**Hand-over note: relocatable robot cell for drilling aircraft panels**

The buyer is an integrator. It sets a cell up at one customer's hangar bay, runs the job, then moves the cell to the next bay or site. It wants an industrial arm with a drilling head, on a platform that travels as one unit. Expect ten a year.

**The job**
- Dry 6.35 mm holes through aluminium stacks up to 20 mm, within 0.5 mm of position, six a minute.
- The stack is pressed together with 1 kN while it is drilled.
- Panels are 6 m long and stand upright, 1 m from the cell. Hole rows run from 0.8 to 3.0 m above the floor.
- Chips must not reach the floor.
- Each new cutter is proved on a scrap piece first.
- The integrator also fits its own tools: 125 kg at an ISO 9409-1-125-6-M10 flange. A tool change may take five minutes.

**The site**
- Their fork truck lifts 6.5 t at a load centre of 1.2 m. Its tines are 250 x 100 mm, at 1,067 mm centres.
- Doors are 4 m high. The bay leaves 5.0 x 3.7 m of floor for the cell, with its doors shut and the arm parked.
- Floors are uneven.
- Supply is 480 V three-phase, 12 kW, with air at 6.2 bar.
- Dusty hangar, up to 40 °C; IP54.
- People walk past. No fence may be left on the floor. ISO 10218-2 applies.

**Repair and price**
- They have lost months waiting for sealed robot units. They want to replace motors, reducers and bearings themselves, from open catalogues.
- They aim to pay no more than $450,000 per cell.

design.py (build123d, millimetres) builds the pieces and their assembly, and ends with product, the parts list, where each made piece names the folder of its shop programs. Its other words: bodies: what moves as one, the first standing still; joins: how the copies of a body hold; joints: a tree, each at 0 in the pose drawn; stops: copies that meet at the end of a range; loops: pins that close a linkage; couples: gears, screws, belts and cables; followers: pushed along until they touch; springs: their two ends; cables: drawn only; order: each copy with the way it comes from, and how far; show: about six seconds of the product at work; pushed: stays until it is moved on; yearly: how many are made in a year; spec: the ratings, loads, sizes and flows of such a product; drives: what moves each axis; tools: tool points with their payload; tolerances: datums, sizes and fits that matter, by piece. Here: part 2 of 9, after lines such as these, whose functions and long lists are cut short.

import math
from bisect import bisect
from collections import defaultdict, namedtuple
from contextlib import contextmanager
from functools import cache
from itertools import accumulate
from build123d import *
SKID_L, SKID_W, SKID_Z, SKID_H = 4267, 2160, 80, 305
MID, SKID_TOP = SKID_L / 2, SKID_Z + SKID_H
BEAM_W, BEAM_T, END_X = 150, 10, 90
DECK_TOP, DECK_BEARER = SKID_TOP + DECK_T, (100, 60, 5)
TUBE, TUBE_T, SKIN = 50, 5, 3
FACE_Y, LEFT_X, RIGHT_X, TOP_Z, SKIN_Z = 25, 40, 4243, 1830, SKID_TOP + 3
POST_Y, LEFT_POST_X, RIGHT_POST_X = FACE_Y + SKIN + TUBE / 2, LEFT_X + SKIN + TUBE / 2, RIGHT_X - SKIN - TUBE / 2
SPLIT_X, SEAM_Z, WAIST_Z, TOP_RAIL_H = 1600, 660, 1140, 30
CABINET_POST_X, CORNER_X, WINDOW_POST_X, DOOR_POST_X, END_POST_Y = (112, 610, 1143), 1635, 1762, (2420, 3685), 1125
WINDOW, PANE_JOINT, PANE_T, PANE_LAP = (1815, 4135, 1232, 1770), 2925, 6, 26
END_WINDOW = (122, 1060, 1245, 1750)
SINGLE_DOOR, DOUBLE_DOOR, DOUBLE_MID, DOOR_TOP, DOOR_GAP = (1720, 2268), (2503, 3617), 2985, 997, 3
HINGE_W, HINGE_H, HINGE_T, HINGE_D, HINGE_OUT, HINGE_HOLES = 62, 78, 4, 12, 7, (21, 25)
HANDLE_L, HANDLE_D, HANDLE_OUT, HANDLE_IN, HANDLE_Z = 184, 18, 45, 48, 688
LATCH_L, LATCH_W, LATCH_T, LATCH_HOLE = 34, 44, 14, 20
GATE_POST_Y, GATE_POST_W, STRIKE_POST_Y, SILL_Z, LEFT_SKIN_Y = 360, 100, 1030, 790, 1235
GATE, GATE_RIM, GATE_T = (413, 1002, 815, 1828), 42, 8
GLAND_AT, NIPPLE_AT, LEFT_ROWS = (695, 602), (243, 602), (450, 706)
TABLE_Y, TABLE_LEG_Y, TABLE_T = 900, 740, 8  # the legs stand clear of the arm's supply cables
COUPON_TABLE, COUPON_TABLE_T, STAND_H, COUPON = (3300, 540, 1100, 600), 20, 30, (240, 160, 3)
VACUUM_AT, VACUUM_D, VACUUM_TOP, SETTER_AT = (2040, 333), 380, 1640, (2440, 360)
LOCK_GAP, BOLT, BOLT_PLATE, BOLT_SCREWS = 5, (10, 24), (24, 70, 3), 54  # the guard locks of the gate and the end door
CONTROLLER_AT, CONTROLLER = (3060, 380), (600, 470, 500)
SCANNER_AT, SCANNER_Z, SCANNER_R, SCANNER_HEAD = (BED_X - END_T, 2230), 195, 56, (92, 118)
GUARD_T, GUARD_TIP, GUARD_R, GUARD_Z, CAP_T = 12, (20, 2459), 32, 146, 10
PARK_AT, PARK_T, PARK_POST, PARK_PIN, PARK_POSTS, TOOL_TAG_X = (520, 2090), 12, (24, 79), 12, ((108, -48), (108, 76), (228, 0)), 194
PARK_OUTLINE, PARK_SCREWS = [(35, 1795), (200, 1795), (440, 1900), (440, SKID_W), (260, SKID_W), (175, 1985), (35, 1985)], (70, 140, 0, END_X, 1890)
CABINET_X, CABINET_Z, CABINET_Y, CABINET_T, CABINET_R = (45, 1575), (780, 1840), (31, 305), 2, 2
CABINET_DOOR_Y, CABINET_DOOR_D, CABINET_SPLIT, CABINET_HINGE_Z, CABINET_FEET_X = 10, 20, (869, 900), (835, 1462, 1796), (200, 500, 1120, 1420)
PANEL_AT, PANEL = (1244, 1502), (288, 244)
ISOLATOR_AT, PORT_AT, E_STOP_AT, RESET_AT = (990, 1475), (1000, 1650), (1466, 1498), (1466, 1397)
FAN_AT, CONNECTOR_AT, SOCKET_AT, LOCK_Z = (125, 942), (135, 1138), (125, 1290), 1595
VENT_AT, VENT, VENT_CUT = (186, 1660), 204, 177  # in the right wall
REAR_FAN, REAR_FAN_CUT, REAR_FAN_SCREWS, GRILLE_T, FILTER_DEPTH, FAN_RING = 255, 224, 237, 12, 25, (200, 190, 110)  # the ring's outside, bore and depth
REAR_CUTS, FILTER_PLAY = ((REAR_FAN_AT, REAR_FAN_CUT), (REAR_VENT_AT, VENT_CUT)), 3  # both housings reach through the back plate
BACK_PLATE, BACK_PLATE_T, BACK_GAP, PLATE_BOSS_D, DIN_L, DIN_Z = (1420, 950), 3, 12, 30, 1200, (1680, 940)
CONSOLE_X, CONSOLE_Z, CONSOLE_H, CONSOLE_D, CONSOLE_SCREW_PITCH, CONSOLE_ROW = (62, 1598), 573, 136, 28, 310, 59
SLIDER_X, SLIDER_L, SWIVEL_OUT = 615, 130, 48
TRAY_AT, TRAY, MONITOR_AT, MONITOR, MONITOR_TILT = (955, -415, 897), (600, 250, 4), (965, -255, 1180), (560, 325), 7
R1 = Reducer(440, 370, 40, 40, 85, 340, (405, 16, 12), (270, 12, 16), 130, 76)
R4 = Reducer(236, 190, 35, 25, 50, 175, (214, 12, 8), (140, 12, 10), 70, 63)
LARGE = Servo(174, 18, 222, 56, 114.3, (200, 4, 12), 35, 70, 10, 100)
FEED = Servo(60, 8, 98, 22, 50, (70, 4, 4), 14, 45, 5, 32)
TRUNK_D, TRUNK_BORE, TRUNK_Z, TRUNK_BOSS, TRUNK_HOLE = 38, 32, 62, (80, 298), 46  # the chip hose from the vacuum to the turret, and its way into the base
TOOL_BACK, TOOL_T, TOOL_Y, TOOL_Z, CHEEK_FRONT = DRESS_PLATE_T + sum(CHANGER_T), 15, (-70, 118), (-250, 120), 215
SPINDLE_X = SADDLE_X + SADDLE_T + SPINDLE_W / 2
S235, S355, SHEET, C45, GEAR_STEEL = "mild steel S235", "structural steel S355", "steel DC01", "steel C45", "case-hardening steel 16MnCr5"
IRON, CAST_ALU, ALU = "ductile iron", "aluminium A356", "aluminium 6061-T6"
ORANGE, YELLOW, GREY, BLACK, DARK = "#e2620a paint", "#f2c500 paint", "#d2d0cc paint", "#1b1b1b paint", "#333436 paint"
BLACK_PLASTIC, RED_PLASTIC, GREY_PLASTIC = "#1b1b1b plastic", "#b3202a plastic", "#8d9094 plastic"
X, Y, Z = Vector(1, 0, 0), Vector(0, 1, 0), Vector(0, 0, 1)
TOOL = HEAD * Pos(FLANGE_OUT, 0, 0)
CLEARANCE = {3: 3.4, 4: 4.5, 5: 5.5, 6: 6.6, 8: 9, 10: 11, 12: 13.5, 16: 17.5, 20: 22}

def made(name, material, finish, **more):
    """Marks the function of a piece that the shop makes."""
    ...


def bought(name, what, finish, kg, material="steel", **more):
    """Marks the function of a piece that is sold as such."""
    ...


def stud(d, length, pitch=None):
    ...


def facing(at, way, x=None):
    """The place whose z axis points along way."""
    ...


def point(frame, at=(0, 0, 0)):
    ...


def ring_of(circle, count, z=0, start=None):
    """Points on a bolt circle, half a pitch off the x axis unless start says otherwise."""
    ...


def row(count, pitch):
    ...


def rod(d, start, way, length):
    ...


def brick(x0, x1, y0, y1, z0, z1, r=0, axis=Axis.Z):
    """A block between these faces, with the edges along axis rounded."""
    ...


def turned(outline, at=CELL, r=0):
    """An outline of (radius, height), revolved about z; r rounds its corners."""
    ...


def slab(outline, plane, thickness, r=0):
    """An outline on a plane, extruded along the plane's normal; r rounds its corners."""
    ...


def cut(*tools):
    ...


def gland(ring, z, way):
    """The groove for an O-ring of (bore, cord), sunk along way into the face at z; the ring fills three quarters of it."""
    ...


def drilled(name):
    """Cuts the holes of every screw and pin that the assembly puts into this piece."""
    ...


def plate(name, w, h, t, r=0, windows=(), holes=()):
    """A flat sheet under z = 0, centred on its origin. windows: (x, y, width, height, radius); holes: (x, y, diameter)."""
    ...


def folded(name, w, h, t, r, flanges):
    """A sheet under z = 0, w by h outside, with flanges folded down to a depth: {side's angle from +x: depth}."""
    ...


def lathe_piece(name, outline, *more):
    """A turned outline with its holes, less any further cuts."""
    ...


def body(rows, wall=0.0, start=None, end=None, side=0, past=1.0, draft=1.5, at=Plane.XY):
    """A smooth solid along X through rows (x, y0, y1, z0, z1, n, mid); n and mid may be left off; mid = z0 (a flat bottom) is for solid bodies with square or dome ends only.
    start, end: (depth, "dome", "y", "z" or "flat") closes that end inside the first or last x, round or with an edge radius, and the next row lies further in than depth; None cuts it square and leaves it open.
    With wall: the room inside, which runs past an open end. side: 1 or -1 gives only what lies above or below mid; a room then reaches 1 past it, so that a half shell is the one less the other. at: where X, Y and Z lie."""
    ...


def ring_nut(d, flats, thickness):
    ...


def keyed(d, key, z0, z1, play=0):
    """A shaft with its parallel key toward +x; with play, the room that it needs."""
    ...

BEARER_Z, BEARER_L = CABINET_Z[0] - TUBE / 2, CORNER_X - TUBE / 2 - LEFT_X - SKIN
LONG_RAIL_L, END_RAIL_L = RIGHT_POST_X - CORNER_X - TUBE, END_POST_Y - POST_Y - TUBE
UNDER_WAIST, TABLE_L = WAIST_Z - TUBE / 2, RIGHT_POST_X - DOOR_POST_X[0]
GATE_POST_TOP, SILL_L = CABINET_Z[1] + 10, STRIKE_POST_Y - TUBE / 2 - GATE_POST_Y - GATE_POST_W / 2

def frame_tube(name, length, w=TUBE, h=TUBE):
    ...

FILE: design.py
@made("Cabinet leg", S235, ORANGE)
def make_cabinet_leg():
    return frame_tube("Cabinet leg", BEARER_Z - TUBE / 2 - DECK_TOP)


@made("Cabinet bearer", S235, ORANGE)
def make_cabinet_bearer():
    return frame_tube("Cabinet bearer", BEARER_L)


@made("Gate post", S235, ORANGE)
def make_gate_post():
    return frame_tube("Gate post", GATE_POST_TOP - SKID_TOP, h=GATE_POST_W)


@made("Strike post", S235, ORANGE)
def make_strike_post():
    return frame_tube("Strike post", TOP_Z - SKID_TOP)


@made("Gate sill", S235, ORANGE)
def make_gate_sill():
    return frame_tube("Gate sill", SILL_L)


@made("Left corner post", S235, ORANGE)
def make_left_corner_post():
    return frame_tube("Left corner post", TOP_Z - SKID_TOP)


@made("Right corner post", S235, ORANGE)
def make_right_corner_post():
    return frame_tube("Right corner post", TOP_Z - SKID_TOP)


@made("End post", S235, ORANGE)
def make_end_post():
    return frame_tube("End post", TOP_Z - SKID_TOP)


@made("Door post", S235, ORANGE)
def make_door_post():
    return frame_tube("Door post", UNDER_WAIST - SKID_TOP)


@made("Window post", S235, ORANGE)
def make_window_post():
    return frame_tube("Window post", TOP_Z - TOP_RAIL_H - UNDER_WAIST - TUBE)


@made("Waist rail", S235, ORANGE)
def make_waist_rail():
    return frame_tube("Waist rail", LONG_RAIL_L)


@made("Top rail", S235, ORANGE)
def make_top_rail():
    return frame_tube("Top rail", LONG_RAIL_L, h=TOP_RAIL_H)


@made("End rail", S235, ORANGE)
def make_end_rail():
    return frame_tube("End rail", END_RAIL_L)


@made("Table leg", S235, ORANGE)
def make_table_leg():
    return frame_tube("Table leg", UNDER_WAIST - DECK_TOP)


@made("Table rail", S235, ORANGE)
def make_table_rail():
    return frame_tube("Table rail", TABLE_L)


@made("Table top", S235, ORANGE)
def make_table_top():
    return plate("Table top", TABLE_L - 4, TABLE_Y - POST_Y + 20, TABLE_T, 5)


def skin(name, left, right, bottom, top, openings=(), holes=()):
    """A panel about its own middle, from sizes along the wall and up from the floor."""
    u, v = (left + right) / 2, (bottom + top) / 2
    return plate(name, right - left, top - bottom, SKIN, 2, [((a + b) / 2 - u, (c + d) / 2 - v, b - a, d - c, min(6, (d - c) / 3)) for a, b, c, d in openings], [(a - u, c - v, d) for a, c, d in holes])


FRONT_SKIN, LOWER_SKIN, UPPER_SKIN = (SPLIT_X + 1, RIGHT_X, SKIN_Z, TOP_Z), (LEFT_X, SPLIT_X - 1, SKIN_Z, SEAM_Z - 1), (LEFT_X, SPLIT_X - 1, SEAM_Z + 1, CABINET_Z[0] - DOOR_GAP)
LEFT_SKIN, RIGHT_SKIN = (-LEFT_SKIN_Y + 2, -FACE_Y - SKIN - 1, SKIN_Z, SILL_Z), (FACE_Y + SKIN + 1, END_POST_Y + TUBE / 2, SKIN_Z, TOP_Z)
DOOR_Z = (SKIN_Z + 8, DOOR_TOP - DOOR_GAP)
SINGLE_LEAF = (SINGLE_DOOR[0] + DOOR_GAP, SINGLE_DOOR[1] - DOOR_GAP, *DOOR_Z)
LEFT_LEAF, RIGHT_LEAF = (DOUBLE_DOOR[0] + DOOR_GAP, DOUBLE_MID - DOOR_GAP / 2, *DOOR_Z), (DOUBLE_MID + DOOR_GAP / 2, DOUBLE_DOOR[1] - DOOR_GAP, *DOOR_Z)
WINDOW_SEAM = (1678, 1788, 1154, 1157)  # at the foot of the window post
GLAND_D, BUTTON_D, GROMMET_D = 32, 22, 24


@made("Front skin", SHEET, ORANGE)
def make_front_skin():
    return skin("Front skin", *FRONT_SKIN, [WINDOW, WINDOW_SEAM, (*SINGLE_DOOR, SKID_Z, DOOR_TOP), (*DOUBLE_DOOR, SKID_Z, DOOR_TOP)])


@made("Lower skin", SHEET, ORANGE)
def make_lower_skin():
    return skin("Lower skin", *LOWER_SKIN)


CONSOLE_LEAD, LEAD_GLAND_D, LEAD_COIL = (800, 712), 16, (18, 10, 13)  # the coil's radius, turns and pitch at rest


@made("Upper skin", SHEET, ORANGE)
def make_upper_skin():
    return skin("Upper skin", *UPPER_SKIN, holes=[(*CONSOLE_LEAD, LEAD_GLAND_D)])


@made("Left skin", SHEET, ORANGE)
def make_left_skin():
    return skin("Left skin", *LEFT_SKIN, holes=[(-GLAND_AT[0], GLAND_AT[1], GLAND_D + 0.5), (-NIPPLE_AT[0], NIPPLE_AT[1], BUTTON_D + 0.5)])


@made("Right skin", SHEET, ORANGE)
def make_right_skin():
    return skin("Right skin", *RIGHT_SKIN, [END_WINDOW])


@made("Vacuum door", SHEET, ORANGE)
def make_vacuum_door():
    return skin("Vacuum door", *SINGLE_LEAF)


@made("Left door", SHEET, ORANGE)
def make_left_door():
    return skin("Left door", *LEFT_LEAF)


@made("Right door", SHEET, ORANGE)
def make_right_door():
    return skin("Right door", *RIGHT_LEAF)


PANE_Z = (WINDOW[2] - PANE_LAP, WINDOW[3] + PANE_LAP)
LEFT_PANE, RIGHT_PANE = (WINDOW[0] - PANE_LAP, PANE_JOINT - 1.5, *PANE_Z), (PANE_JOINT + 1.5, WINDOW[1] + 9, *PANE_Z)  # it ends short of the handle's screws
END_PANE = (END_WINDOW[0] + DOOR_GAP, END_WINDOW[1] - DOOR_GAP, END_WINDOW[2] + DOOR_GAP, END_WINDOW[3] - DOOR_GAP)
GATE_PANE = (-GATE[1], -GATE[0], *GATE[2:])


def pane(name, left, right, bottom, top):
    return plate(name, right - left, top - bottom, PANE_T, 5)


@made("Left pane", "PC", "clear")
def make_left_pane():
    return pane("Left pane", *LEFT_PANE)


@made("Right pane", "PC", "clear")
def make_right_pane():
    return pane("Right pane", *RIGHT_PANE)


@made("End pane", "PC", "clear")
def make_end_pane():
    return pane("End pane", *END_PANE)


def door_frame(name, left, right, bottom, top):
    w, h = right - left, top - bottom
    return plate(name, w, h, GATE_T, 5, [(0, 0, w - 2 * GATE_RIM, h - 2 * GATE_RIM, 6)])


@made("End pane frame", ALU, BLACK)
def make_end_pane_frame():
    """The door through which coupons and cutters are changed."""
    return door_frame("End pane frame", *END_PANE)


@made("Gate pane", "PC", "clear")
def make_gate_pane():
    return pane("Gate pane", *GATE_PANE)


@made("Gate frame", ALU, "aluminium")
def make_gate_frame():
    return door_frame("Gate frame", *GATE)


HINGE, LATCH = "surface hinge 62 x 78", "magnetic door latch with keeper, 60 N"


@bought("Hinge fixed leaf", HINGE, BLACK, 0.09, "zinc")
def make_hinge_fixed_leaf():
    with BuildPart() as part:
        add(brick(-HINGE_W / 2, -HINGE_OUT - 2, -HINGE_H / 2, HINGE_H / 2, 0, HINGE_T, 2))
        for y in (-HINGE_H / 2, HINGE_H / 4):
            add([brick(-12, -2, y, y + HINGE_H / 4, 0, HINGE_OUT), rod(HINGE_D, (0, y, HINGE_OUT), Y, HINGE_H / 4)])
        add(rod(5, (0, -HINGE_H / 4, HINGE_OUT), Y, HINGE_H / 2))
        drilled("Hinge fixed leaf")
    return part.part


@bought("Hinge moving leaf", HINGE, BLACK, 0.07, "zinc")
def make_hinge_moving_leaf():
    half = HINGE_H / 4 - 0.05
    with BuildPart() as part:
        add(brick(HINGE_OUT, HINGE_W / 2, -HINGE_H / 2, HINGE_H / 2, 0, HINGE_T, 2))
        add([brick(2, 10, -half, half, 0, HINGE_T), rod(HINGE_D, (0, -half, HINGE_OUT), Y, 2 * half)])
        cut(rod(5.1, (0, -half, HINGE_OUT), Y, 2 * half))
        drilled("Hinge moving leaf")
    return part.part


def latch_keeper(name):
    with BuildPart() as part:
        add(brick(2, LATCH_L, -LATCH_W / 2, LATCH_W / 2, 0, LATCH_T - 4, 3))
        drilled(name)
    return part.part


def latch_catch(name):
    with BuildPart() as part:
        add(brick(-LATCH_L, -2, -LATCH_W / 2, LATCH_W / 2, 0, LATCH_T - 4, 3))
        add(brick(-12, 12, -LATCH_W / 3, LATCH_W / 3, LATCH_T - 4, LATCH_T + 2, 2))  # the magnet's tongue
        drilled(name)
    return part.part


@bought("Latch keeper", LATCH, "zinc steel", 0.08, "zinc")
def make_latch_keeper():
    return latch_keeper("Latch keeper")


@bought("Latch", LATCH, "zinc steel", 0.1, "zinc")
def make_latch():
    return latch_catch("Latch")


@bought("Gate latch keeper", "black " + LATCH, BLACK, 0.08, "zinc")
def make_gate_latch_keeper():
    return latch_keeper("Gate latch keeper")


@bought("Gate latch", "black " + LATCH, BLACK, 0.1, "zinc")
def make_gate_latch():
    return latch_catch("Gate latch")


@bought("Handle", "bow handle 184, tapped M8", DARK, 0.16, "aluminium")
def make_handle():
    with BuildPart() as part:
        with BuildLine(Plane.YZ):
            FilletPolyline((-HANDLE_L / 2, 0), (-HANDLE_L / 2, HANDLE_OUT), (HANDLE_L / 2, HANDLE_OUT), (HANDLE_L / 2, 0), radius=20)
        with BuildSketch():
            with Locations((0, -HANDLE_L / 2)):
                Circle(HANDLE_D / 2)
        sweep()
        drilled("Handle")
    return part.part


@bought("Gate actuator", "coded actuator for a safety door switch, to be bonded on", BLACK_PLASTIC, 0.01, "PA6")
def make_gate_actuator():
    return brick(-12, 12, -19, 19, 0, 6, 3)  # a passive tag without a lead


GUARD_LOCK = "guard-locking safety switch 24 V, locked by a spring and freed by power, 2500 N, two channels, with escape release and M12 plug"
GATE_LOCK_EYE, END_LOCK_EYE = STRIKE_POST_Y - TUBE / 2 - GATE[1] + GATE_RIM / 2, END_PANE[2] + GATE_RIM / 2 - WAIST_Z - TUBE / 2


def guard_lock(name, eye, high, *more):
    """The door's bolt enters from -x at the height eye; the latch that catches its neck is inside."""
    with BuildPart() as part:
        add([brick(-16, 16, -38, 38, 0, 8, 3), brick(-16, 16, -20, 20, 8, high, 4), *more])
        cut(rod(BOLT[0] + 5, (-16, 0, eye), X, BOLT[1]))
        drilled(name)
    return part.part


@bought("Gate switch", GUARD_LOCK + " in line", BLACK_PLASTIC, 0.45, "PA6-GF30")
def make_gate_switch():
    return guard_lock("Gate switch", GATE_LOCK_EYE, 115, turned([(0, 115), (16, 115), (16, 170), (12, 170), (12, 225), (7, 235), (7, 270), (0, 270)]))


@bought("End door lock", GUARD_LOCK + " at the side", BLACK_PLASTIC, 0.4, "PA6-GF30")
def make_end_door_lock():
    return guard_lock("End door lock", END_LOCK_EYE, END_LOCK_EYE + 20)


@bought("Lock bolt", "coded bolt 10 on a plate, for a guard lock", "zinc steel", 0.05)
def make_lock_bolt():
    (d, length), (w, h, t) = BOLT, BOLT_PLATE
    with BuildPart() as part:
        add([brick(-w / 2, w / 2, -h / 2, h / 2, 0, t, 4), turned([(0, t), (d / 2, t), (d / 2, length - 12), (d / 2 - 2, length - 12), (d / 2 - 2, length - 7), (d / 2, length - 7), (d / 2, length - 3), (2, length), (0, length)])])
        drilled("Lock bolt")
    return part.part


DOOR_SWITCH_H, DOOR_SWITCH_EYE, DOOR_SWITCH_GAP = 125, 104, 4
TOOL_TAG_Z = TOOL_Z[0] - TOOL_T - PARK_POST[1] + DOOR_SWITCH_EYE


@bought("Door switch", "coded safety door switch 24 V on a foot, two channels, with M12 plugs in and out", BLACK_PLASTIC, 0.12, "PA6-GF30")
def make_door_switch():
    """One for each lower door, and one on the tool stand: only while that one reads the head's tag may the tool changer open."""
    with BuildPart() as part:
        add([brick(-12, 60, -12, 12, 0, 5, 3), brick(-12, 12, -12, 12, 0, DOOR_SWITCH_H, 3)])
        drilled("Door switch")
    return part.part


@made("Tool stand", S235, ORANGE)
def make_tool_stand():
    with BuildPart() as part:
        add(slab(PARK_OUTLINE, Plane.XY, -PARK_T, 20))
        drilled("Tool stand")
    return part.part


@made("Stand post", C45, "blackened steel")
def make_stand_post():
    (d, high), r = PARK_POST, PARK_PIN / 2
    return lathe_piece("Stand post", [(0, 0), (d / 2 - 1, 0), (d / 2, 1), (d / 2, high - 1), (d / 2 - 1, high), (r, high), (r, high + r), (r - 3, high + PARK_PIN), (0, high + PARK_PIN)])


@made("Table stand", ALU, "aluminium")
def make_table_stand():
    return lathe_piece("Table stand", [(CLEARANCE[8] / 2, 0), (19, 0), (20, 1), (20, STAND_H - 1), (19, STAND_H), (CLEARANCE[8] / 2, STAND_H)])


DRILL_AT = point(TOOL, (SPINDLE_X, 0, 0))
COUPON_AT = (DRILL_AT.X, DRILL_AT.Y)


@made("Coupon table", ALU, "aluminium")
def make_coupon_table():
    x, y, w, h = COUPON_TABLE
    return plate("Coupon table", w, h, COUPON_TABLE_T, 20, [(COUPON_AT[0] - x, COUPON_AT[1] - y, COUPON[0] - 60, COUPON[1] - 50, 15)])


@made("Coupon", "aluminium 7075-T6", "aluminium")
def make_coupon():
    return plate("Coupon", *COUPON, 5, holes=[(x, 0, 6.5) for x in row(5, 25)])


@bought("Tool setter", "laser tool setter on a post, 24 V", BLACK, 1.6, "aluminium")
def make_tool_setter():
    with BuildPart() as part:
        add([brick(-35, 35, -35, 35, 0, 10, 6), brick(-14, 14, -14, 14, 10, 222, 3), brick(-45, 70, -18, 18, 124, 140, 4)])
        drilled("Tool setter")
    return part.part


VACUUM, VACUUM_DRUM, BIN_D, BIN_Z, VACUUM_INLET_Z = "HEPA chip vacuum 480 V 2.2 kW with pull-out bin of 45 l", 1035, 350, (20, 490), 560


@bought("Vacuum drum", VACUUM, "#1f4a94 paint", 31)
def make_vacuum_drum():
    """The filter chamber on its stand; the bin slides in under it on two runners."""
    r, side, floor = VACUUM_D / 2, BIN_D / 2, BIN_Z[1] + 0.3
    with BuildPart() as part:
        add([rod(VACUUM_D + 56, (0, 0, 0), Z, 5), turned([(side - 10, floor), (r + 7, floor), (r + 7, floor + 14), (r, floor + 20), (r, VACUUM_DRUM), (r - 4, VACUUM_DRUM), (r - 4, floor + 5), (side - 10, floor + 5)])])
        add([brick(x, x + 14, -40, 40, 5, floor) for x in (-side - 14.3, side + 0.3)] + [brick(-25, 25, side, r, 5, floor)])
        add([brick(x - 10, x + 10, -side, side, 5, BIN_Z[0]) for x in (-80, 80)])
        add(rod(TRUNK_D + 6, (0, r - 3, VACUUM_INLET_Z), Y, 60))
        cut(rod(TRUNK_BORE, (0, r - 20, VACUUM_INLET_Z), Y, 80))
        drilled("Vacuum drum")
    return part.part


@bought("Vacuum bin", VACUUM, "#1f4a94 paint", 7)
def make_vacuum_bin():
    r, (bottom, top) = BIN_D / 2, BIN_Z
    with BuildPart() as part:  # the suction draws its rim against the chamber's seal
        add(turned([(0, bottom), (r, bottom), (r, top), (r - 2, top), (r - 2, bottom + 2), (0, bottom + 2)]))
        add([rod(16, (-60, -r - 30, top - 120), X, 120), *[rod(10, (x, -r - 30, top - 120), Y, 38.5) for x in (-50, 50)]])
    return part.part

@bought("Vacuum head", VACUUM, DARK, 24)
def make_vacuum_head():
    r, top = VACUUM_D / 2, VACUUM_TOP - DECK_TOP
    return turned([(0, VACUUM_DRUM - 300), (r - 50, VACUUM_DRUM - 300), (r - 50, VACUUM_DRUM), (r + 6, VACUUM_DRUM), (r + 6, VACUUM_DRUM + 25), (r - 12, VACUUM_DRUM + 30),
                   (r - 12, top - 85), (r - 4, top - 80), (r - 4, top - 60), (r - 25, top - 15), (r - 70, top), (0, top)])


@bought("Arm controller", "robot controller 480 V 12 kVA with six-axis servo amplifier, its own two servo contactors, brake outputs and fieldbus master", GREY, 120)
def make_arm_controller():
    w, d, h = CONTROLLER
    with BuildPart() as part:
        add([brick(-w / 2, w / 2, -d / 2, d / 2, 6, h, 8), brick(-w / 2 - 35, w / 2 + 35, -d / 2 + 20, d / 2 - 20, 0, 6, 8), brick(20 - w / 2, 60, -d / 2 - 55, -d / 2, 60, h - 50, 10, Axis.Y)])
        add(rod(70, (200, -d / 2, h - 100), -Y, 35))
        cut(*[brick(50 - w / 2, 30, -d / 2 - 55, -d / 2 - 50, z, z + 14) for z in range(100, 400, 30)])
        drilled("Arm controller")
    return part.part


@bought("Air unit", "air filter regulator 6.2 bar with dump valve 24 V", GREY_PLASTIC, 1.8, "aluminium")
def make_air_unit():
    with BuildPart() as part:
        add([brick(-60, 60, -35, 35, 0, 4, 5), brick(-40, 40, 29, 35, 4, 200), brick(-70, 70, -30, 30, 180, 240, 6), rod(50, (0, 0, 70), Z, 110), rod(40, (0, 0, 240), Z, 55)])
        drilled("Air unit")
    return part.part


@bought("Earth screw", "earth stud M8 with cable lug", "brass", 0.02, "brass", threads=stud(8, 10))
def make_earth_screw():
    return turned([(0, -10), (4, -10), (4, 0), (9, 0), (9, 3), (6.5, 3), (6.5, 9), (0, 9)])


@bought("Earth stud", "weld stud M6 for an earth, with nut and cable lug", "zinc steel", 0.015)
def make_earth_stud():
    return turned([(0, 0), (15, 0), (15, 4), (5.5, 4), (5.5, 10), (3, 10), (3, 14), (0, 14)])


@bought("Grommet", "split push-in grommet for a hole of 24 and cables to 10", "black rubber", 0.006, "rubber EPDM")
def make_grommet():
    r = GROMMET_D / 2
    return turned([(5.5, -13), (r - 1, -13), (r + 0.3, -11), (r + 0.3, 0), (r + 3, 0), (r + 3, 2), (5.5, 2)])


@bought("Cord gland", "cable gland M32 with strain relief", BLACK_PLASTIC, 0.05, "PA6", threads=stud(GLAND_D, 14, 1.5))
def make_cord_gland():
    return turned([(11.5, -14), (GLAND_D / 2, -14), (GLAND_D / 2, 0), (23, 0), (23, 8), (19, 8), (19, 14), (22, 14), (22, 36), (15, 50), (11.5, 50)])


@bought("Gland nut", "gland nut M32x1.5", BLACK_PLASTIC, 0.01, "PA6", threads=[{**stud(GLAND_D, 7, 1.5)[0], "male": False}])
def make_gland_nut():
    return ring_nut(GLAND_D, 41, 7)


@bought("Lead gland", "push-in cord grip with a bend guard, for a hole of 16 and a lead of 6", "black rubber", 0.005, "rubber")
def make_lead_gland():
    r = LEAD_GLAND_D / 2
    return turned([(3, -10), (r - 1, -10), (r + 1.5, -SKIN), (r + 0.2, -SKIN), (r + 0.2, 0), (r + 3, 0), (r + 3, 4), (r, 5), (5, 21), (3, 21)])


@bought("Air nipple", "bulkhead air coupling plug M22", "brass", 0.08, "brass", threads=stud(BUTTON_D, 18, 1.5))
def make_air_nipple():
    return turned([(4, -18), (BUTTON_D / 2, -18), (BUTTON_D / 2, 0), (15, 0), (15, 9), (8, 9), (8, 22), (6, 24), (8, 27), (6, 42), (4, 42)])


@bought("Ring nut", "ring nut M22x1.5", "zinc steel", 0.01, threads=[{**stud(BUTTON_D, 6, 1.5)[0], "male": False}])
def make_ring_nut():
    return ring_nut(BUTTON_D, 27, 6)


GUARD_ROOT, LEDGE_L, LEDGE_T = SKID_W - 140, 70, 10
GUARD_SCREWS = {"Upper guard": [(-35, 0), (35, 0), (0, 70)], "Lower guard": [(x, SKID_W - GUARD_ROOT + LEDGE_L / 2) for x in (-35, 35)]}


def scanner_guard(name, root):
    x, y, r = GUARD_TIP[0] - END_X, GUARD_TIP[1] - GUARD_ROOT, GUARD_R
    side, level, cap = SCANNER_AT[0] - SCANNER_R - END_X, SCANNER_AT[1] - GUARD_ROOT, SKID_W - GUARD_ROOT + 8
    tongue = [(-60, cap), (-60, root)] * (root < cap)  # the upper one lies on the beam
    with BuildPart() as part:
        add(slab([(60, root), (60, 215), (35, 290), (x + r, y + r), (x - r, y + r), (x - r, y - r), (side, level + 40), (side, cap), *tongue], Plane.XY, -GUARD_T, 20))
        drilled(name)
    return part.part


@made("Upper guard", ALU, "aluminium")
def make_upper_guard():
    return scanner_guard("Upper guard", -25)


@made("Lower guard", ALU, "aluminium")
def make_lower_guard():
    return scanner_guard("Lower guard", SKID_W - GUARD_ROOT + 8)


@made("Guard ledge", S235, ORANGE)
def make_guard_ledge():
    return plate("Guard ledge", 120, LEDGE_L, LEDGE_T, 3)


@bought("Guard bumper", "rubber bumper 80 x 28 with stud M10", "black rubber", 0.2, "rubber", threads=stud(10, 11))
def make_guard_bumper():
    return turned([(0, -11), (5, -11), (5, 0), (40, 0), (40, 18), (30, 28), (0, 28)])


@made("Junction cover", S235, DARK)
def make_junction_cover():
    return plate("Junction cover", 225, 188, 8, 6)


SCANNER, SCANNER_SCREWS = "safety laser scanner 24 V 7 W, 275 degrees, field 5.5 m, with corner bracket", 68


@bought("Safety scanner", SCANNER, YELLOW, 1.2, "aluminium")
def make_safety_scanner():
    low, high = SCANNER_HEAD
    return turned([(0, 0), (52, 0), (55, 4), (55, 22), (20, 22), (20, low), (SCANNER_R, low), (SCANNER_R, high), (44, 138), (0, 142)])


@bought("Scanner bracket", SCANNER, BLACK, 0.3, "aluminium")
def make_scanner_bracket():
    """Reaches from the beam's cap to the scanner's head, within its blind sector. Turned over, it serves the other corner."""
    x, back = END_X - SCANNER_AT[0], SKID_W - SCANNER_AT[1]
    with BuildPart() as part:
        add([brick(x - 30, x + 30, back, back + 8, -46, 46, 5, Axis.Y), slab([(x - 24, back + 4), (x + 24, back + 4), (40, 0), (15, -40)], Plane.XY.offset(-12), 24)])
        cut(rod(2 * SCANNER_R, (0, 0, -20), Z, 40))
        drilled("Scanner bracket")
    return part.part


@bought("Scanner window", SCANNER, BLACK_PLASTIC, 0.1, "PC")
def make_scanner_window():
    return turned([(38, 22), (42, 22), (50, 92), (46, 92)])


# ================================================================ control cabinet
CABINET_W, CABINET_H, CABINET_MID = CABINET_X[1] - CABINET_X[0], CABINET_Z[1] - CABINET_Z[0], (sum(CABINET_X) / 2, sum(CABINET_Z) / 2)
CABINET_PLACE = facing((CABINET_MID[0], CABINET_Y[1], CABINET_MID[1]), Y, -X)
WIDE_DOOR, PANEL_DOOR = (CABINET_X[0], CABINET_SPLIT[0], *CABINET_Z), (CABINET_SPLIT[1], CABINET_X[1], *CABINET_Z)
FAN_CUT, CONNECTOR_CUT, SOCKET_D, CABLE_WAY = 124, (84, 50), 40, (810, 160, 500, 70)


@made("Cabinet", SHEET, GREY)
def make_cabinet():
    depth, left = CABINET_Y[1] - CABINET_Y[0], CABINET_X[0]
    side = lambda at, w, h, wall=left: brick(wall - 5, wall + 5, at[0] - w / 2, at[0] + w / 2, at[1] - h / 2, at[1] + h / 2, 4, Axis.X)
    x, y, w, d = CABLE_WAY
    openings = [side(FAN_AT, FAN_CUT, FAN_CUT), side(VENT_AT, VENT_CUT, VENT_CUT, CABINET_X[1]), side(CONNECTOR_AT, *CONNECTOR_CUT), rod(SOCKET_D, (left - 1, *SOCKET_AT), X, 6),
                brick(x - w / 2, x + w / 2, y - d / 2, y + d / 2, CABINET_Z[0] - 1, CABINET_Z[0] + 5, 20)]
    openings += [Pos(u, CABINET_Y[1], v) * brick(-size / 2, size / 2, -5, 5, -size / 2, size / 2, 4, Axis.Y) for (u, v), size in REAR_CUTS]
    with BuildPart() as part:
        add(folded("Cabinet", CABINET_W, CABINET_H, CABINET_T, CABINET_R, dict.fromkeys((0, 90, 180, 270), depth)))
        cut(*[CABINET_PLACE.inverse() * opening for opening in openings])
        drilled("Cabinet")
    return part.part


TONGUE_R, TONGUE_W, TONGUE_Z, TONGUE_PLAY = 24, 14, (8, 11), 1


def cabinet_door(name, left, right, bottom, top, windows=(), holes=()):
    edge, face = math.copysign((right - left) / 2, CABINET_MID[0] - (left + right) / 2), CABINET_DOOR_Y - CABINET_Y[0]
    with BuildPart() as part:
        add(folded(name, right - left, top - bottom, CABINET_T, CABINET_R, dict.fromkeys((0, 90, 180, 270), CABINET_DOOR_D)))
        cut(Pos(edge, LOCK_Z - (bottom + top) / 2, face) * brick(-5, 5, 2 - TONGUE_R, TONGUE_R - 2, TONGUE_Z[0] - TONGUE_PLAY, TONGUE_Z[1] + TONGUE_PLAY, 2, Axis.X))  # the lock's slot
        for (x, z), w, h in windows:
            cut(Pos(x - (left + right) / 2, z - (bottom + top) / 2) * brick(-w / 2, w / 2, -h / 2, h / 2, -CABINET_T, 0, 3))
        for (x, z), d in holes:
            cut(rod(d, (x - (left + right) / 2, z - (bottom + top) / 2, 0), -Z, CABINET_T))
        drilled(name)
    return part.part


@made("Wide door", SHEET, GREY)
def make_wide_door():
    return cabinet_door("Wide door", *WIDE_DOOR)


@made("Panel door", SHEET, GREY)
def make_panel_door():
    return cabinet_door("Panel door", *PANEL_DOOR, [(PANEL_AT, PANEL[0] - 40, PANEL[1] - 40)], [(ISOLATOR_AT, 50), (PORT_AT, 50), (E_STOP_AT, BUTTON_D + 0.5), (RESET_AT, BUTTON_D + 0.5)])


MULLION_W, MAGNET_X, RIM_W, CORNER_LEG, SEAL_IN, SEAL_W, SEAL_SQUEEZE = 130, 52, 45, 22, 10, 10, 2.5
RIM_H, CORNER_Y = CABINET_H - 2 * CABINET_T, (CABINET_Y[0] + SKIN, CABINET_Y[1] - CABINET_T - CABINET_R)
RIMS = {"Wide door rim": (CABINET_X[0] + CABINET_T, (sum(CABINET_SPLIT) - MULLION_W) / 2 - 0.2), "Panel door rim": (CABINET_X[1] - CABINET_T, (sum(CABINET_SPLIT) + MULLION_W) / 2 + 0.2)}  # from the wall to the mullion


def door_rim(name):
    """Welded into the cabinet's mouth: it squares the box, and the door's seal bears on it."""
    w, h = abs(RIMS[name][1] - RIMS[name][0]), RIM_H / 2
    return slab([(0, -h), (w, -h), (w, RIM_W - h), (RIM_W, RIM_W - h), (RIM_W, h - RIM_W), (w, h - RIM_W), (w, h), (0, h)], Plane.XY, -SKIN)


@made("Wide door rim", SHEET, GREY)
def make_wide_door_rim():
    return door_rim("Wide door rim")


@made("Panel door rim", SHEET, GREY)
def make_panel_door_rim():
    return door_rim("Panel door rim")


@made("Cabinet corner", SHEET, GREY)
def make_cabinet_corner():
    """Backs a corner's seam, which is welded shut and dressed."""
    return folded("Cabinet corner", CORNER_Y[1] - CORNER_Y[0], CORNER_LEG, CABINET_T, CABINET_R, {90: CORNER_LEG})


def door_seal(left, right, bottom, top):
    w, h = right - left - 2 * SEAL_IN, top - bottom - 2 * SEAL_IN
    with BuildPart() as part:
        with BuildSketch():
            RectangleRounded(w, h, 2 * SEAL_W)
            RectangleRounded(w - 2 * SEAL_W, h - 2 * SEAL_W, SEAL_W, mode=Mode.SUBTRACT)
        extrude(amount=CABINET_DOOR_Y + CABINET_T - CABINET_Y[0] - SEAL_SQUEEZE)
    return part.part


@bought("Wide door seal", "self-adhesive hollow EPDM door seal, 3.7 m", "black rubber", 0.25, "rubber EPDM")
def make_wide_door_seal():
    return door_seal(*WIDE_DOOR)


@bought("Panel door seal", "self-adhesive hollow EPDM door seal, 3.4 m", "black rubber", 0.23, "rubber EPDM")
def make_panel_door_seal():
    return door_seal(*PANEL_DOOR)


@made("Mullion", SHEET, BLACK)
def make_mullion():
    with BuildPart() as part:
        add(folded("Mullion", MULLION_W, CABINET_H - 2 * CABINET_T, SKIN, SKIN, {90: 40, 270: 40}))
        drilled("Mullion")
    return part.part


@bought("Door magnet", "pot magnet 25 x 19 with stud M6, 120 N", "zinc steel", 0.06, threads=stud(6, 8))
def make_door_magnet():
    high = CABINET_Y[0] - CABINET_DOOR_Y - CABINET_T
    return turned([(0, -8), (3, -8), (3, 0), (12.5, 0), (12.5, high), (0, high)])


def sector(r0, r1, start, sweep_angle, z0, z1):
    return Rot(0, 0, start) * Solid.revolve(Face(Wire.make_polygon([(r0, 0, z0), (r1, 0, z0), (r1, 0, z1), (r0, 0, z1)])), sweep_angle, Axis.Z)


LOCK = "quarter-turn cabinet lock with detents, a double tongue and a socket for a square key, stud M6"


@bought("Lock base", LOCK, "zinc steel", 0.03, "zinc", threads=stud(6, 8))
def make_lock_base():
    with BuildPart() as part:
        add([turned([(0, -8), (3, -8), (3, 0), (11, 0), (11, 7), (4, 7), (4, 12), (6, 12), (6, 14), (0, 14)]), sector(3, 8, 90, 20, 7, 9)])
    return part.part


@bought("Lock tongue", LOCK, "zinc steel", 0.04)
def make_lock_tongue():
    face = CABINET_Y[0] - CABINET_DOOR_Y
    with BuildPart() as part:
        add([rod(20, (0, 0, 7.05), Z, face - 7.05), brick(-TONGUE_R, TONGUE_R, -TONGUE_W / 2, TONGUE_W / 2, *TONGUE_Z, 5)])
        cut(turned([(0, 7), (4.05, 7), (4.05, 11.95), (6.05, 11.95), (6.05, 14.05), (0, 14.05)]), sector(3, 8.1, 0, 110, 7, 9.1), brick(-4, 4, -4, 4, face - 5, face))
    return part.part


BULLET, BULLET_D, BULLET_OUT, BULLET_L, BULLET_PIN = "weld-on lift-off bullet hinge 12 x 70", 12, 8, 35, 18


def bullet_pin(side):
    """side: 1 if the cabinet lies toward +x."""
    with BuildPart() as part:
        add(turned([(0, -BULLET_L), (3, -BULLET_L), (BULLET_D / 2, 5 - BULLET_L), (BULLET_D / 2, 0), (3, 0), (3, BULLET_PIN - 1), (2, BULLET_PIN), (0, BULLET_PIN)]))
        add(brick(*sorted((3 * side, BULLET_OUT * side)), 1, 26, 5 - BULLET_L, -1))
    return part.part


def bullet_cap(side):
    with BuildPart() as part:
        add(turned([(3.1, 0), (BULLET_D / 2, 0), (BULLET_D / 2, BULLET_L - 5), (3, BULLET_L), (0, BULLET_L), (0, BULLET_PIN + 2), (3.1, BULLET_PIN + 2)]))
        add(brick(*sorted((4.5 * side, BULLET_OUT * side)), -12, -1.5, 5, BULLET_L - 5))
    return part.part


@bought("Left hinge pin", f"pin half of a left {BULLET}", GREY, 0.04)
def make_left_hinge_pin():
    return bullet_pin(1)


@bought("Left hinge cap", f"socket half of a left {BULLET}", GREY, 0.04)
def make_left_hinge_cap():
    return bullet_cap(1)


@bought("Right hinge pin", f"pin half of a right {BULLET}", GREY, 0.04)
def make_right_hinge_pin():
    return bullet_pin(-1)


@bought("Right hinge cap", f"socket half of a right {BULLET}", GREY, 0.04)
def make_right_hinge_cap():
    return bullet_cap(-1)


@bought("Floor grommet", "snap-in membrane cable entry 500 x 70 for sheet of 2, IP54", "black rubber", 0.3, "rubber EPDM")
def make_floor_grommet():
    frame = lambda grow, z0, z1: brick(-CABLE_WAY[2] / 2 - grow, CABLE_WAY[2] / 2 + grow, -CABLE_WAY[3] / 2 - grow, CABLE_WAY[3] / 2 + grow, z0, z1, 20 + grow)
    with BuildPart() as part:
        add([frame(5, 0, 3), frame(0, -CABINET_T, 0), frame(1.5, -CABINET_T - 3, -CABINET_T)])
        drilled("Floor grommet")
    return part.part


LOOM_OUT, LOOM_BORE = 35, 36


@bought("Loom clamp", "cable clamp 36 with a tie, on a bonded base", BLACK_PLASTIC, 0.02, "PA6 V0")
def make_loom_clamp():
    with BuildPart() as part:
        add([brick(-25, 25, -20, 20, 0, 3, 4), brick(-6, 6, -8, 8, 3, LOOM_OUT), rod(LOOM_BORE + 6, (0, -8, LOOM_OUT), Y, 16)])
        cut(rod(LOOM_BORE, (0, -8, LOOM_OUT), Y, 16))
    return part.part


@made("Plate boss", S235, GREY)
def make_plate_boss():
    with BuildPart() as part:
        Cylinder(PLATE_BOSS_D / 2, BACK_GAP, align=(Align.CENTER, Align.CENTER, Align.MAX))
        drilled("Plate boss")
    return part.part


@made("Back plate", "galvanised steel DX51D", "zinc steel")
def make_back_plate():
    windows = [(x - CABINET_MID[0], z - CABINET_MID[1], size + 2 * FILTER_PLAY, size + 2 * FILTER_PLAY, 6) for (x, z), size in REAR_CUTS]
    return plate("Back plate", *BACK_PLATE, BACK_PLATE_T, 10, windows)


TOP_HAT = [(-17.5, 7.5), (-17.5, 6.5), (-13.5, 6.5), (-13.5, 0), (13.5, 0), (13.5, 6.5), (17.5, 6.5), (17.5, 7.5), (12.5, 7.5), (12.5, 1), (-12.5, 1), (-12.5, 7.5)]  # EN 60715, 35 x 7.5


@bought("DIN rail", "top-hat rail EN 60715 35 x 7.5", "zinc steel", 0.4)
def make_din_rail():
    with BuildPart() as part:
        add(slab(TOP_HAT, Plane.YZ.offset(-DIN_L / 2), DIN_L))
        drilled("DIN rail")
    return part.part


MODULE_SIZES = {**dict.fromkeys(("Breaker", "Branch breaker", "Feed breaker"), (54, 90, 76)), "Fuse module": (102, 120, 110), "Contactor": (55, 114, 130), "Power supply": (70, 125, 128),
                "Safety controller": (204, 125, 120), "Network switch": (68, 130, 100), "Terminal strip": (300, 60, 50), "Distribution block": (88, 90, 70)}
UNIT_SIZES = {"Rail amplifier": (90, 380, 172), "Feed amplifier": (60, 170, 140), "Spindle inverter": (140, 260, 170), "Vision computer": (260, 200, 110), "Braking resistor": (60, 240, 50)}


def rail_module(name):
    """A housing that clips on the top-hat rail, with a row of terminals at each end."""
    w, h, depth = MODULE_SIZES[name]
    with BuildPart() as part:
        add([brick(-w / 2, w / 2, -h / 2, h / 2, 3, 0.7 * depth), brick(-w / 2, w / 2, -h / 4, h / 4, 3, depth)])
        cut(brick(-w, w, -17.5, 17.5, 6.5, 7.5), brick(-w, w, -17, 17, 0, 7.5), brick(-w, w, -21, -19, 0, 25), brick(-w, w, -17.5, -16, 6.5, 25))  # the lower claw springs
        cut(*[rod(5, (x, s * 0.38 * h, 0.7 * depth), -Z, 6) for x in row(min(int(w / 17), 12), 17) for s in (-1, 1)])
    return part.part


def plate_unit(name):
    """A finned housing with a screw foot at each end."""
    w, h, depth = UNIT_SIZES[name]
    with BuildPart() as part:
        add([brick(-w / 2, w / 2, -h / 2 - 20, h / 2 + 20, 0, 3, 4), brick(-w / 2, w / 2, -h / 2, h / 2, 3, depth, 4), brick(-w / 4, w / 4, -0.4 * h, -0.1 * h, depth, depth + 14)])
        cut(*[brick(x - 3, x + 3, -h / 2, h / 2, 8, 40) for x in row(int(w / 20), 16)])
        drilled(name)
    return part.part


@bought("Breaker", "circuit breaker 3-pole 480 V 32 A", GREY_PLASTIC, 0.4, "PA6 V0")
def make_breaker():
    return rail_module("Breaker")


@bought("Branch breaker", "circuit breaker 3-pole 480 V 10 A", GREY_PLASTIC, 0.4, "PA6 V0")
def make_branch_breaker():
    return rail_module("Branch breaker")


@bought("Feed breaker", "circuit breaker 3-pole 480 V 2 A", GREY_PLASTIC, 0.4, "PA6 V0")
def make_feed_breaker():
    return rail_module("Feed breaker")


@bought("Distribution block", "three-phase distribution block 480 V 80 A, with one feed and four outlets", GREY_PLASTIC, 0.35, "PA6 V0")
def make_distribution_block():
    return rail_module("Distribution block")


@bought("Fuse module", "electronic fuse module 24 V, ten outputs of 1 to 10 A", DARK, 0.4, "PA6 V0")
def make_fuse_module():
    return rail_module("Fuse module")


@bought("Contactor", "safety contactor 3-pole 480 V 50 A, coil 24 V", DARK, 1.1, "PA6 V0")
def make_contactor():
    return rail_module("Contactor")


@bought("Power supply", "power supply 480 V to 24 V 20 A", "aluminium", 1.2, "aluminium")
def make_power_supply():
    return rail_module("Power supply")


@bought("Safety controller", "safety PLC 24 V with two-channel inputs and contactor outputs", YELLOW, 0.9, "PA6 V0")
def make_safety_controller():
    return rail_module("Safety controller")


@bought("Network switch", "Ethernet switch 24 V, 8 ports", DARK, 0.5, "aluminium")
def make_network_switch():
    return rail_module("Network switch")


@bought("Terminal strip", "terminal strip 600 V 65 A with earth terminals", GREY_PLASTIC, 0.9, "PA6 V0")
def make_terminal_strip():
    return rail_module("Terminal strip")


@bought("Rail amplifier", "servo amplifier 480 V 5.5 kW, peak 80 A, with fieldbus, 24 V logic, brake output, braking chopper and safe torque off", YELLOW, 5.5, "aluminium")
def make_rail_amplifier():
    return plate_unit("Rail amplifier")


@bought("Feed amplifier", "servo amplifier 480 V 400 W, peak 6 A, with fieldbus, 24 V logic, brake output and safe torque off", DARK, 1.3, "aluminium")
def make_feed_amplifier():
    return plate_unit("Feed amplifier")


@bought("Spindle inverter", "spindle inverter 480 V 5.5 kW 600 Hz with fieldbus, 24 V logic, braking chopper, safe torque off and safe standstill monitor", DARK, 3.8, "aluminium")
def make_spindle_inverter():
    return plate_unit("Spindle inverter")


@bought("Braking resistor", "braking resistor 47 ohm 200 W, 6 kJ a stop, with thermal switch", "aluminium", 0.9, "aluminium")
def make_braking_resistor():
    """One takes the spindle's 1.3 kJ from full speed, the other the carriage's 0.8 kJ."""
    return plate_unit("Braking resistor")


@bought("Vision computer", "fanless industrial computer 24 V 90 W", "aluminium", 4.5, "aluminium")
def make_vision_computer():
    return plate_unit("Vision computer")


TOUCH_PANEL = "touch panel 12 inch 24 V 20 W"


@bought("Touch panel", TOUCH_PANEL, "#77787a paint", 2.4, "aluminium")
def make_touch_panel():
    w, h = PANEL
    with BuildPart() as part:
        add([brick(-w / 2, w / 2, -h / 2, h / 2, 0, 10, 5), brick(21 - w / 2, w / 2 - 21, 21 - h / 2, h / 2 - 21, -55, 0, 3)])
        cut(brick(21 - w / 2, w / 2 - 21, 27 - h / 2, h / 2 - 5, 8, 10))
        drilled("Touch panel")
    return part.part


@bought("Touch screen", TOUCH_PANEL, "#2c2b2d plastic", 0.3, "PET")
def make_touch_screen():
    """The display behind its polyester touch film."""
    w, h = PANEL
    return brick(21 - w / 2, w / 2 - 21, 27 - h / 2, h / 2 - 5, 8, 10)


@bought("Isolator", "door-mounted main isolator switch 3-pole 480 V 63 A", BLACK_PLASTIC, 0.4, "PA6 V0")
def make_isolator():
    with BuildPart() as part:
        add([brick(-36, 36, -38, 38, 0, 12, 5), rod(62, (0, 0, 12), Z, 14), brick(-8, 8, -36, 30, 26, 44, 4), rod(49.5, (0, 0, 0), -Z, 75)])
        drilled("Isolator")
    return part.part


@bought("Service port", "covered Ethernet service port", "#5a5d61 plastic", 0.15, "PA6 V0")
def make_service_port():
    with BuildPart() as part:
        add([brick(-36, 36, -40, 40, 0, 12, 5), brick(-28, 28, -34, 26, 12, 36, 14), rod(10, (-24, 29, 15), X, 48), rod(49.5, (0, 0, 0), -Z, 35)])
        drilled("Service port")
    return part.part


@bought("Emergency stop", "emergency stop button 22 mm, 24 V, two channels", RED_PLASTIC, 0.08, "PA6 V0", threads=stud(BUTTON_D, 14, 1.5))
def make_emergency_stop():
    return turned([(0, -45), (9, -45), (9, -14), (BUTTON_D / 2, -14), (BUTTON_D / 2, 0), (15, 0), (15, 20), (22, 22), (22, 32), (15, 38), (0, 40)])


@bought("Stop collar", "yellow backing disc 90 for an emergency stop", "#f2c500 plastic", 0.01, "ABS")
def make_stop_collar():
    return turned([(BUTTON_D / 2 + 0.2, 0), (45, 0), (45, 1.5), (BUTTON_D / 2 + 0.2, 1.5)])


@bought("Reset button", "lit push button 22 mm, 24 V", "#1c2f7a plastic", 0.04, "PA6 V0", threads=stud(BUTTON_D, 14, 1.5))
def make_reset_button():
    return turned([(0, -45), (9, -45), (9, -14), (BUTTON_D / 2, -14), (BUTTON_D / 2, 0), (17, 0), (17, 11), (13, 11), (13, 15), (0, 15)])


@bought("Filter fan", "filter fan 24 V 7 W with louvred grille", "#dcdad6 plastic", 0.6, "ABS V0")
def make_filter_fan():
    with BuildPart() as part:
        add([brick(-78, 78, -76, 76, 0, 12, 5), brick(0.5 - FAN_CUT / 2, FAN_CUT / 2 - 0.5, 0.5 - FAN_CUT / 2, FAN_CUT / 2 - 0.5, -55, 0, 6)])
        cut(*[brick(-62, 62, y - 4, y + 4, 3, 12) for y in row(9, 14)], rod(112, (0, 0, 4), -Z, 60))
        drilled("Filter fan")
    return part.part


@bought("Rear fan", "filter fan 24 V 19 W, size 255, 260 m3/h free and 200 m3/h against an outlet filter, IP54, with gasket, louvred grille, finger guard and keyed plug", "#dcdad6 plastic", 2, "ABS V0")
def make_rear_fan():
    """Its mat, wheel and guard aren't drawn"""
    (outside, bore, depth), half = FAN_RING, REAR_FAN_CUT / 2 - 0.5
    with BuildPart() as part:
        add([brick(-REAR_FAN / 2, REAR_FAN / 2, -REAR_FAN / 2, REAR_FAN / 2, 0, GRILLE_T, 5), brick(-half, half, -half, half, -FILTER_DEPTH, 0, 6), rod(outside, (0, 0, 0), -Z, depth)])
        cut(*[brick(4 - half, half - 4, y - 4, y + 4, 3, GRILLE_T) for y in row(18, 12)], brick(4 - half, half - 4, 4 - half, half - 4, 3 - FILTER_DEPTH, 4, 3), rod(bore, (0, 0, 0), -Z, depth))
        drilled("Rear fan")
    return part.part


@bought("Outlet vent", "outlet filter 204 with louvred grille", "#dcdad6 plastic", 0.3, "ABS V0")
def make_outlet_vent():
    half = VENT_CUT / 2 - 0.5
    with BuildPart() as part:
        add([brick(-VENT / 2, VENT / 2, -VENT / 2, VENT / 2, 0, 12, 5), brick(-half, half, -half, half, -20, 0, 6)])
        cut(*[brick(4 - half, half - 4, y - 4, y + 4, 3, 12) for y in row(14, 12)], brick(4 - half, half - 4, 4 - half, half - 4, -20, 4, 3))
        drilled("Outlet vent")
    return part.part


@bought("Pendant connector", "heavy-duty connector housing with cover and locking lever, 24 V", "#9a9896 paint", 0.5, "aluminium")
def make_pendant_connector():
    w, h = CONNECTOR_CUT
    with BuildPart() as part:
        add([brick(-62, 62, -52, 52, 0, 10, 5), brick(-48, 48, -38, 38, 10, 38, 8), brick(-52, 52, -42, 42, 38, 52, 10), brick(0.5 - w / 2, w / 2 - 0.5, 0.5 - h / 2, h / 2 - 0.5, -25, 0, 5)])
        add([rod(14, (-56, -44, 30), X, 112), rod(10, (-40, 44, 42), X, 80), brick(-56, -47, -46, 5, 22, 36), brick(47, 56, -46, 5, 22, 36)])  # lever and hinge
        drilled("Pendant connector")
    return part.part


@bought("Data socket", "covered data socket with angled hood", BLACK_PLASTIC, 0.15, "PA6 V0")
def make_data_socket():
    with BuildPart() as part:
        add([brick(-50, 50, -28, 28, 0, 12, 8), brick(-42, 42, -22, 22, 12, 50, 15, Axis.X), brick(-12, 12, 15, 36, 12, 36, 4), rod(SOCKET_D - 0.5, (0, 0, 0), -Z, 25)])
        drilled("Data socket")
    return part.part


# ================================================================ console
CONSOLE_L, CHANNEL, LIP, RAIL_FLOOR, RAIL_FOOT, SLIDE_PLAY, END_STOP_L = CONSOLE_X[1] - CONSOLE_X[0], 43, (28, 23), 9, 5, 0.4, 34
CONSOLE_HALF = [(12, 4), (12, 0), (CONSOLE_H / 2, 0), (CONSOLE_H / 2, RAIL_FOOT), (50, RAIL_FOOT), (50, CONSOLE_D), (LIP[0], CONSOLE_D), LIP, (CHANNEL, LIP[1]), (CHANNEL, RAIL_FLOOR)]
SLIDER_FACE = CONSOLE_D + 10
SLIDER_HALF = [(CHANNEL - SLIDE_PLAY, RAIL_FLOOR + SLIDE_PLAY), (CHANNEL - SLIDE_PLAY, LIP[1] - SLIDE_PLAY), (LIP[0] - SLIDE_PLAY, LIP[1] - SLIDE_PLAY), (LIP[0] - SLIDE_PLAY, CONSOLE_D + SLIDE_PLAY), (55, CONSOLE_D + SLIDE_PLAY), (55, SLIDER_FACE)]
PROFILES = {name: (half + [(-y, z) for y, z in half[::-1]], length) for name, half, length in (("Console rail", CONSOLE_HALF, CONSOLE_L), ("Console slider", SLIDER_HALF, SLIDER_L))}


def extrusion(name):
    outline, length = PROFILES[name]
    with BuildPart() as part:
        with BuildSketch(Plane.YZ):
            Polygon(*outline, align=None)
        extrude(amount=length / 2, both=True)
        drilled(name)
    return part.part


@made("Console rail", "aluminium 6063-T6", "aluminium")
def make_console_rail():
    return extrusion("Console rail")


@made("Console slider", "aluminium 6063-T6", BLACK)
def make_console_slider():
    """Coated with PTFE, so that it slides under the console's overhang."""
    return extrusion("Console slider")


@bought("Slider brake", "spring plunger M8 with a nylon tip, 60 N", BLACK_PLASTIC, 0.02, "PA6", threads=stud(8, 12))
def make_slider_brake():
    deep = SLIDER_FACE - RAIL_FLOOR
    return turned([(0, -deep), (2.5, -deep), (2.5, 3 - deep), (4, 3 - deep), (4, 3), (12, 3), (12, 16), (0, 16)])


@bought("Rail end stop", "end cap with stop for a 136 slide rail", BLACK_PLASTIC, 0.08, "PA6")
def make_rail_end_stop():
    with BuildPart() as part:
        add([brick(-5, 0, -CONSOLE_H / 2, CONSOLE_H / 2, 0, CONSOLE_D, 2, Axis.X), brick(0, END_STOP_L, 1 - CHANNEL, CHANNEL - 1, RAIL_FLOOR, LIP[1] - 1)])
        drilled("Rail end stop")
    return part.part


MONITOR_ARM, SWIVEL, BRACKET_X = "monitor and keyboard arm with a friction swivel, 15 kg", (-35, 5), 22
SWIVEL_AT = Vector(SLIDER_X + BRACKET_X, FACE_Y - SLIDER_FACE - SWIVEL_OUT, CONSOLE_Z)
MONITOR_PLACE = facing(MONITOR_AT, -Y) * Rot(-MONITOR_TILT, 0, 0)
MONITOR_T, VESA, VESA_T = 42, 100, 5  # VESA 100


@bought("Monitor arm bracket", MONITOR_ARM, BLACK, 0.9, "aluminium")
def make_monitor_arm_bracket():
    with BuildPart() as part:
        add([brick(-42, 42, SWIVEL_OUT - 8, SWIVEL_OUT, -55, 55, 4, Axis.Y), brick(-22, 22, 0, SWIVEL_OUT - 8, -55, 20)])
        add([turned([(0, -55), (28, -55), (28, 20), (12, 20), (12, 80), (16, 80), (16, 88), (0, 88)]), sector(10, 20, 80, 20, 20, 30)])
        drilled("Monitor arm bracket")
    return part.part


@bought("Monitor arm", MONITOR_ARM, BLACK, 3.8, "aluminium")
def make_monitor_arm():
    under = TRAY_AT[2] - TRAY[2] - CONSOLE_Z
    head, post, pad = Vector(790, -250, CONSOLE_Z) - SWIVEL_AT, Vector(MONITOR_AT[0], MONITOR_AT[1] + 72, CONSOLE_Z) - SWIVEL_AT, Vector(*TRAY_AT[:2], CONSOLE_Z) - SWIVEL_AT
    link = lambda a, b, w, h: Location(Plane(a, x_dir=Z.cross(b - a), z_dir=b - a)) * brick(-w / 2, w / 2, -h / 2, h / 2, 0, (b - a).length, 10)
    vesa = Pos(-SWIVEL_AT) * MONITOR_PLACE * Pos(0, 0, -MONITOR_T)
    with BuildPart() as part:
        add([rod(60, (0, 0, 20.05), Z, 105), link(Vector(0, 0, 75), head + Z * (under - 42), 44, 56), rod(66, head + Z * (under - 72), Z, 67)])
        add([link(head + Z * (under - 24), post + Z * (under - 24), 40, 32), link(head + Z * (under - 22), pad + Z * (under - 22), 40, 30)])
        add(Pos(pad) * brick(-60, 60, -45, 45, under - 14, under, 8))
        add([Pos(post) * brick(-half, half, -16, 16, under - 45, MONITOR_AT[2] - CONSOLE_Z + top, 8) for half, top in ((55, -100), (32, 35))])
        add([vesa * brick(-60, 60, -60, 60, -VESA_T, 0, 8), vesa * brick(-22, 22, -25, 25, -28, -VESA_T)])
        cut(turned([(0, 20), (12.05, 20), (12.05, 79.9), (16.05, 79.9), (16.05, 88.1), (0, 88.1)]), sector(10, 20.1, 80 - SWIVEL[1], 20 + SWIVEL[1] - SWIVEL[0], 20, 30.2))
        drilled("Monitor arm")
    return part.part


@made("Keyboard tray", "aluminium 5052-H32", BLACK)
def make_keyboard_tray():
    return plate("Keyboard tray", *TRAY, 12)


@bought("Monitor", "monitor 24 inch 24 V 25 W, VESA 100", "#121212 plastic", 3.6, "ABS V0")
def make_monitor():
    w, h = MONITOR
    with BuildPart() as part:
        add([brick(-w / 2, w / 2, -h / 2, h / 2, -14, 0, 5), brick(-190, 190, -125, 95, -MONITOR_T, -14, 25)])
        cut(brick(7 - w / 2, w / 2 - 7, 18 - h / 2, h / 2 - 7, -1.5, 0))
        drilled("Monitor")
    return part.part


@bought("Keyboard", "wireless keyboard", BLACK_PLASTIC, 0.6, "ABS")
def make_keyboard():
    with BuildPart() as part:
        add(slab([(-70, 0), (70, 0), (70, 28), (-70, 12)], Plane.YZ.offset(-215), 430))
        add([brick(x - 8, x + 8, y - 8, y + 8, 10, 26 + y / 9) for x in row(20, 20.5) for y in row(5, 22)])
    return part.part


@bought("Mouse", "wireless mouse", BLACK_PLASTIC, 0.1, "ABS")
def make_mouse():
    return body([(-58, -26, 26, 0, 24, 2.5, 0), (-20, -35, 35, 0, 42, 2.5, 0), (20, -33, 33, 0, 36, 2.5, 0), (58, -22, 22, 0, 14, 2.5, 0)])


# ================================================================ servos and reducers
def octagon(side):
    return ring_of(side / math.cos(math.pi / 8), 8)


MOTOR_RING = (117, 2)  # it goes round both pilots


def case_ring(r):
    return (r.spigot + 4, 3) if r.spigot > 200 else (r.spigot + 3, 2)

OUTPUT_RINGS = {R1: (220, 3), R4: MOTOR_RING}  # grease passes the two hollow reducers


def servo_case(name, s):
    """Flange, stator and brake. The shaft points along +z."""
    back, room = -s.flange - s.body, s.rotor / 2 + 0.6
    with BuildPart() as part:
        add([brick(-s.side / 2, s.side / 2, -s.side / 2, s.side / 2, -s.flange, 0, s.side / 14), rod(s.pilot, (0, 0, 0), Z, 3.5)])
        for z0, z1, less in ((0, 0.12, 0), (0.12, 0.66, 0.025), (0.66, 1, 0)):  # front shield, stack, brake housing
            add(slab([p[:2] for p in octagon(s.side * (0.96 - less))], Plane.XY.offset(-s.flange - z0 * s.body), (z0 - z1) * s.body))
        cut(turned([(0, 4), (s.shaft / 2 + 0.05, 4), (s.shaft / 2 + 0.05, -s.flange - 0.1 * s.body), (room, -s.flange - 0.1 * s.body), (room, -s.flange - 0.66 * s.body),
                    (s.shaft / 2 + 0.05, -s.flange - 0.66 * s.body), (s.shaft / 2 + 0.05, back), (0, back)]))
        add(rod(0.2 * s.side, (0, 0.46 * s.side, -s.flange - 0.83 * s.body), Y, 0.1 * s.side))  # keyed socket for power, brake and encoder
        if s is not FEED:
            cut(gland(MOTOR_RING, 0, -1))
        drilled(name)
    return part.part


def servo_rotor(name, s):
    with BuildPart() as part:
        add([rod(s.shaft, (0, 0, 1 - s.flange - s.body), Z, s.flange + s.body + 8), rod(s.rotor, (0, 0, 0.1 - s.flange - 0.66 * s.body), Z, 0.56 * s.body - 0.2)])
        add(keyed(s.shaft, s.key, 9, s.shaft_l))
        drilled(name)
    return part.part


def servo_cap(s):
    back = -s.flange - s.body
    with BuildPart() as part:
        with BuildSketch(Plane.XY.offset(back)):
            RegularPolygon(0.48 * s.side, 8, major_radius=False, rotation=22.5)
        extrude(amount=-0.35 * s.cap, taper=12)
        with BuildSketch(Plane.XY.offset(back - 0.35 * s.cap)):
            RegularPolygon(0.25 * s.side, 8, major_radius=False, rotation=22.5)
        extrude(amount=-0.65 * s.cap, taper=8)
    return part.part


LARGE_SERVO = "AC servo motor 5.5 kW, 30 N m, peak 100 N m, 4500 rpm, with brake 55 N m and absolute encoder"
SMALL_SERVO = "AC servo motor 2 kW, 8 N m, peak 32 N m, 4000 rpm, with brake 12 N m and absolute encoder"
FEED_SERVO = "AC servo motor 400 W, 1.3 N m, peak 3.8 N m, 3000 rpm, with brake 1.3 N m and absolute encoder"


@bought("Large motor", LARGE_SERVO, BLACK, 20)
def make_large_motor():
    return servo_case("Large motor", LARGE)


@bought("Large rotor", LARGE_SERVO, "steel", 8)
def make_large_rotor():
    return servo_rotor("Large rotor", LARGE)
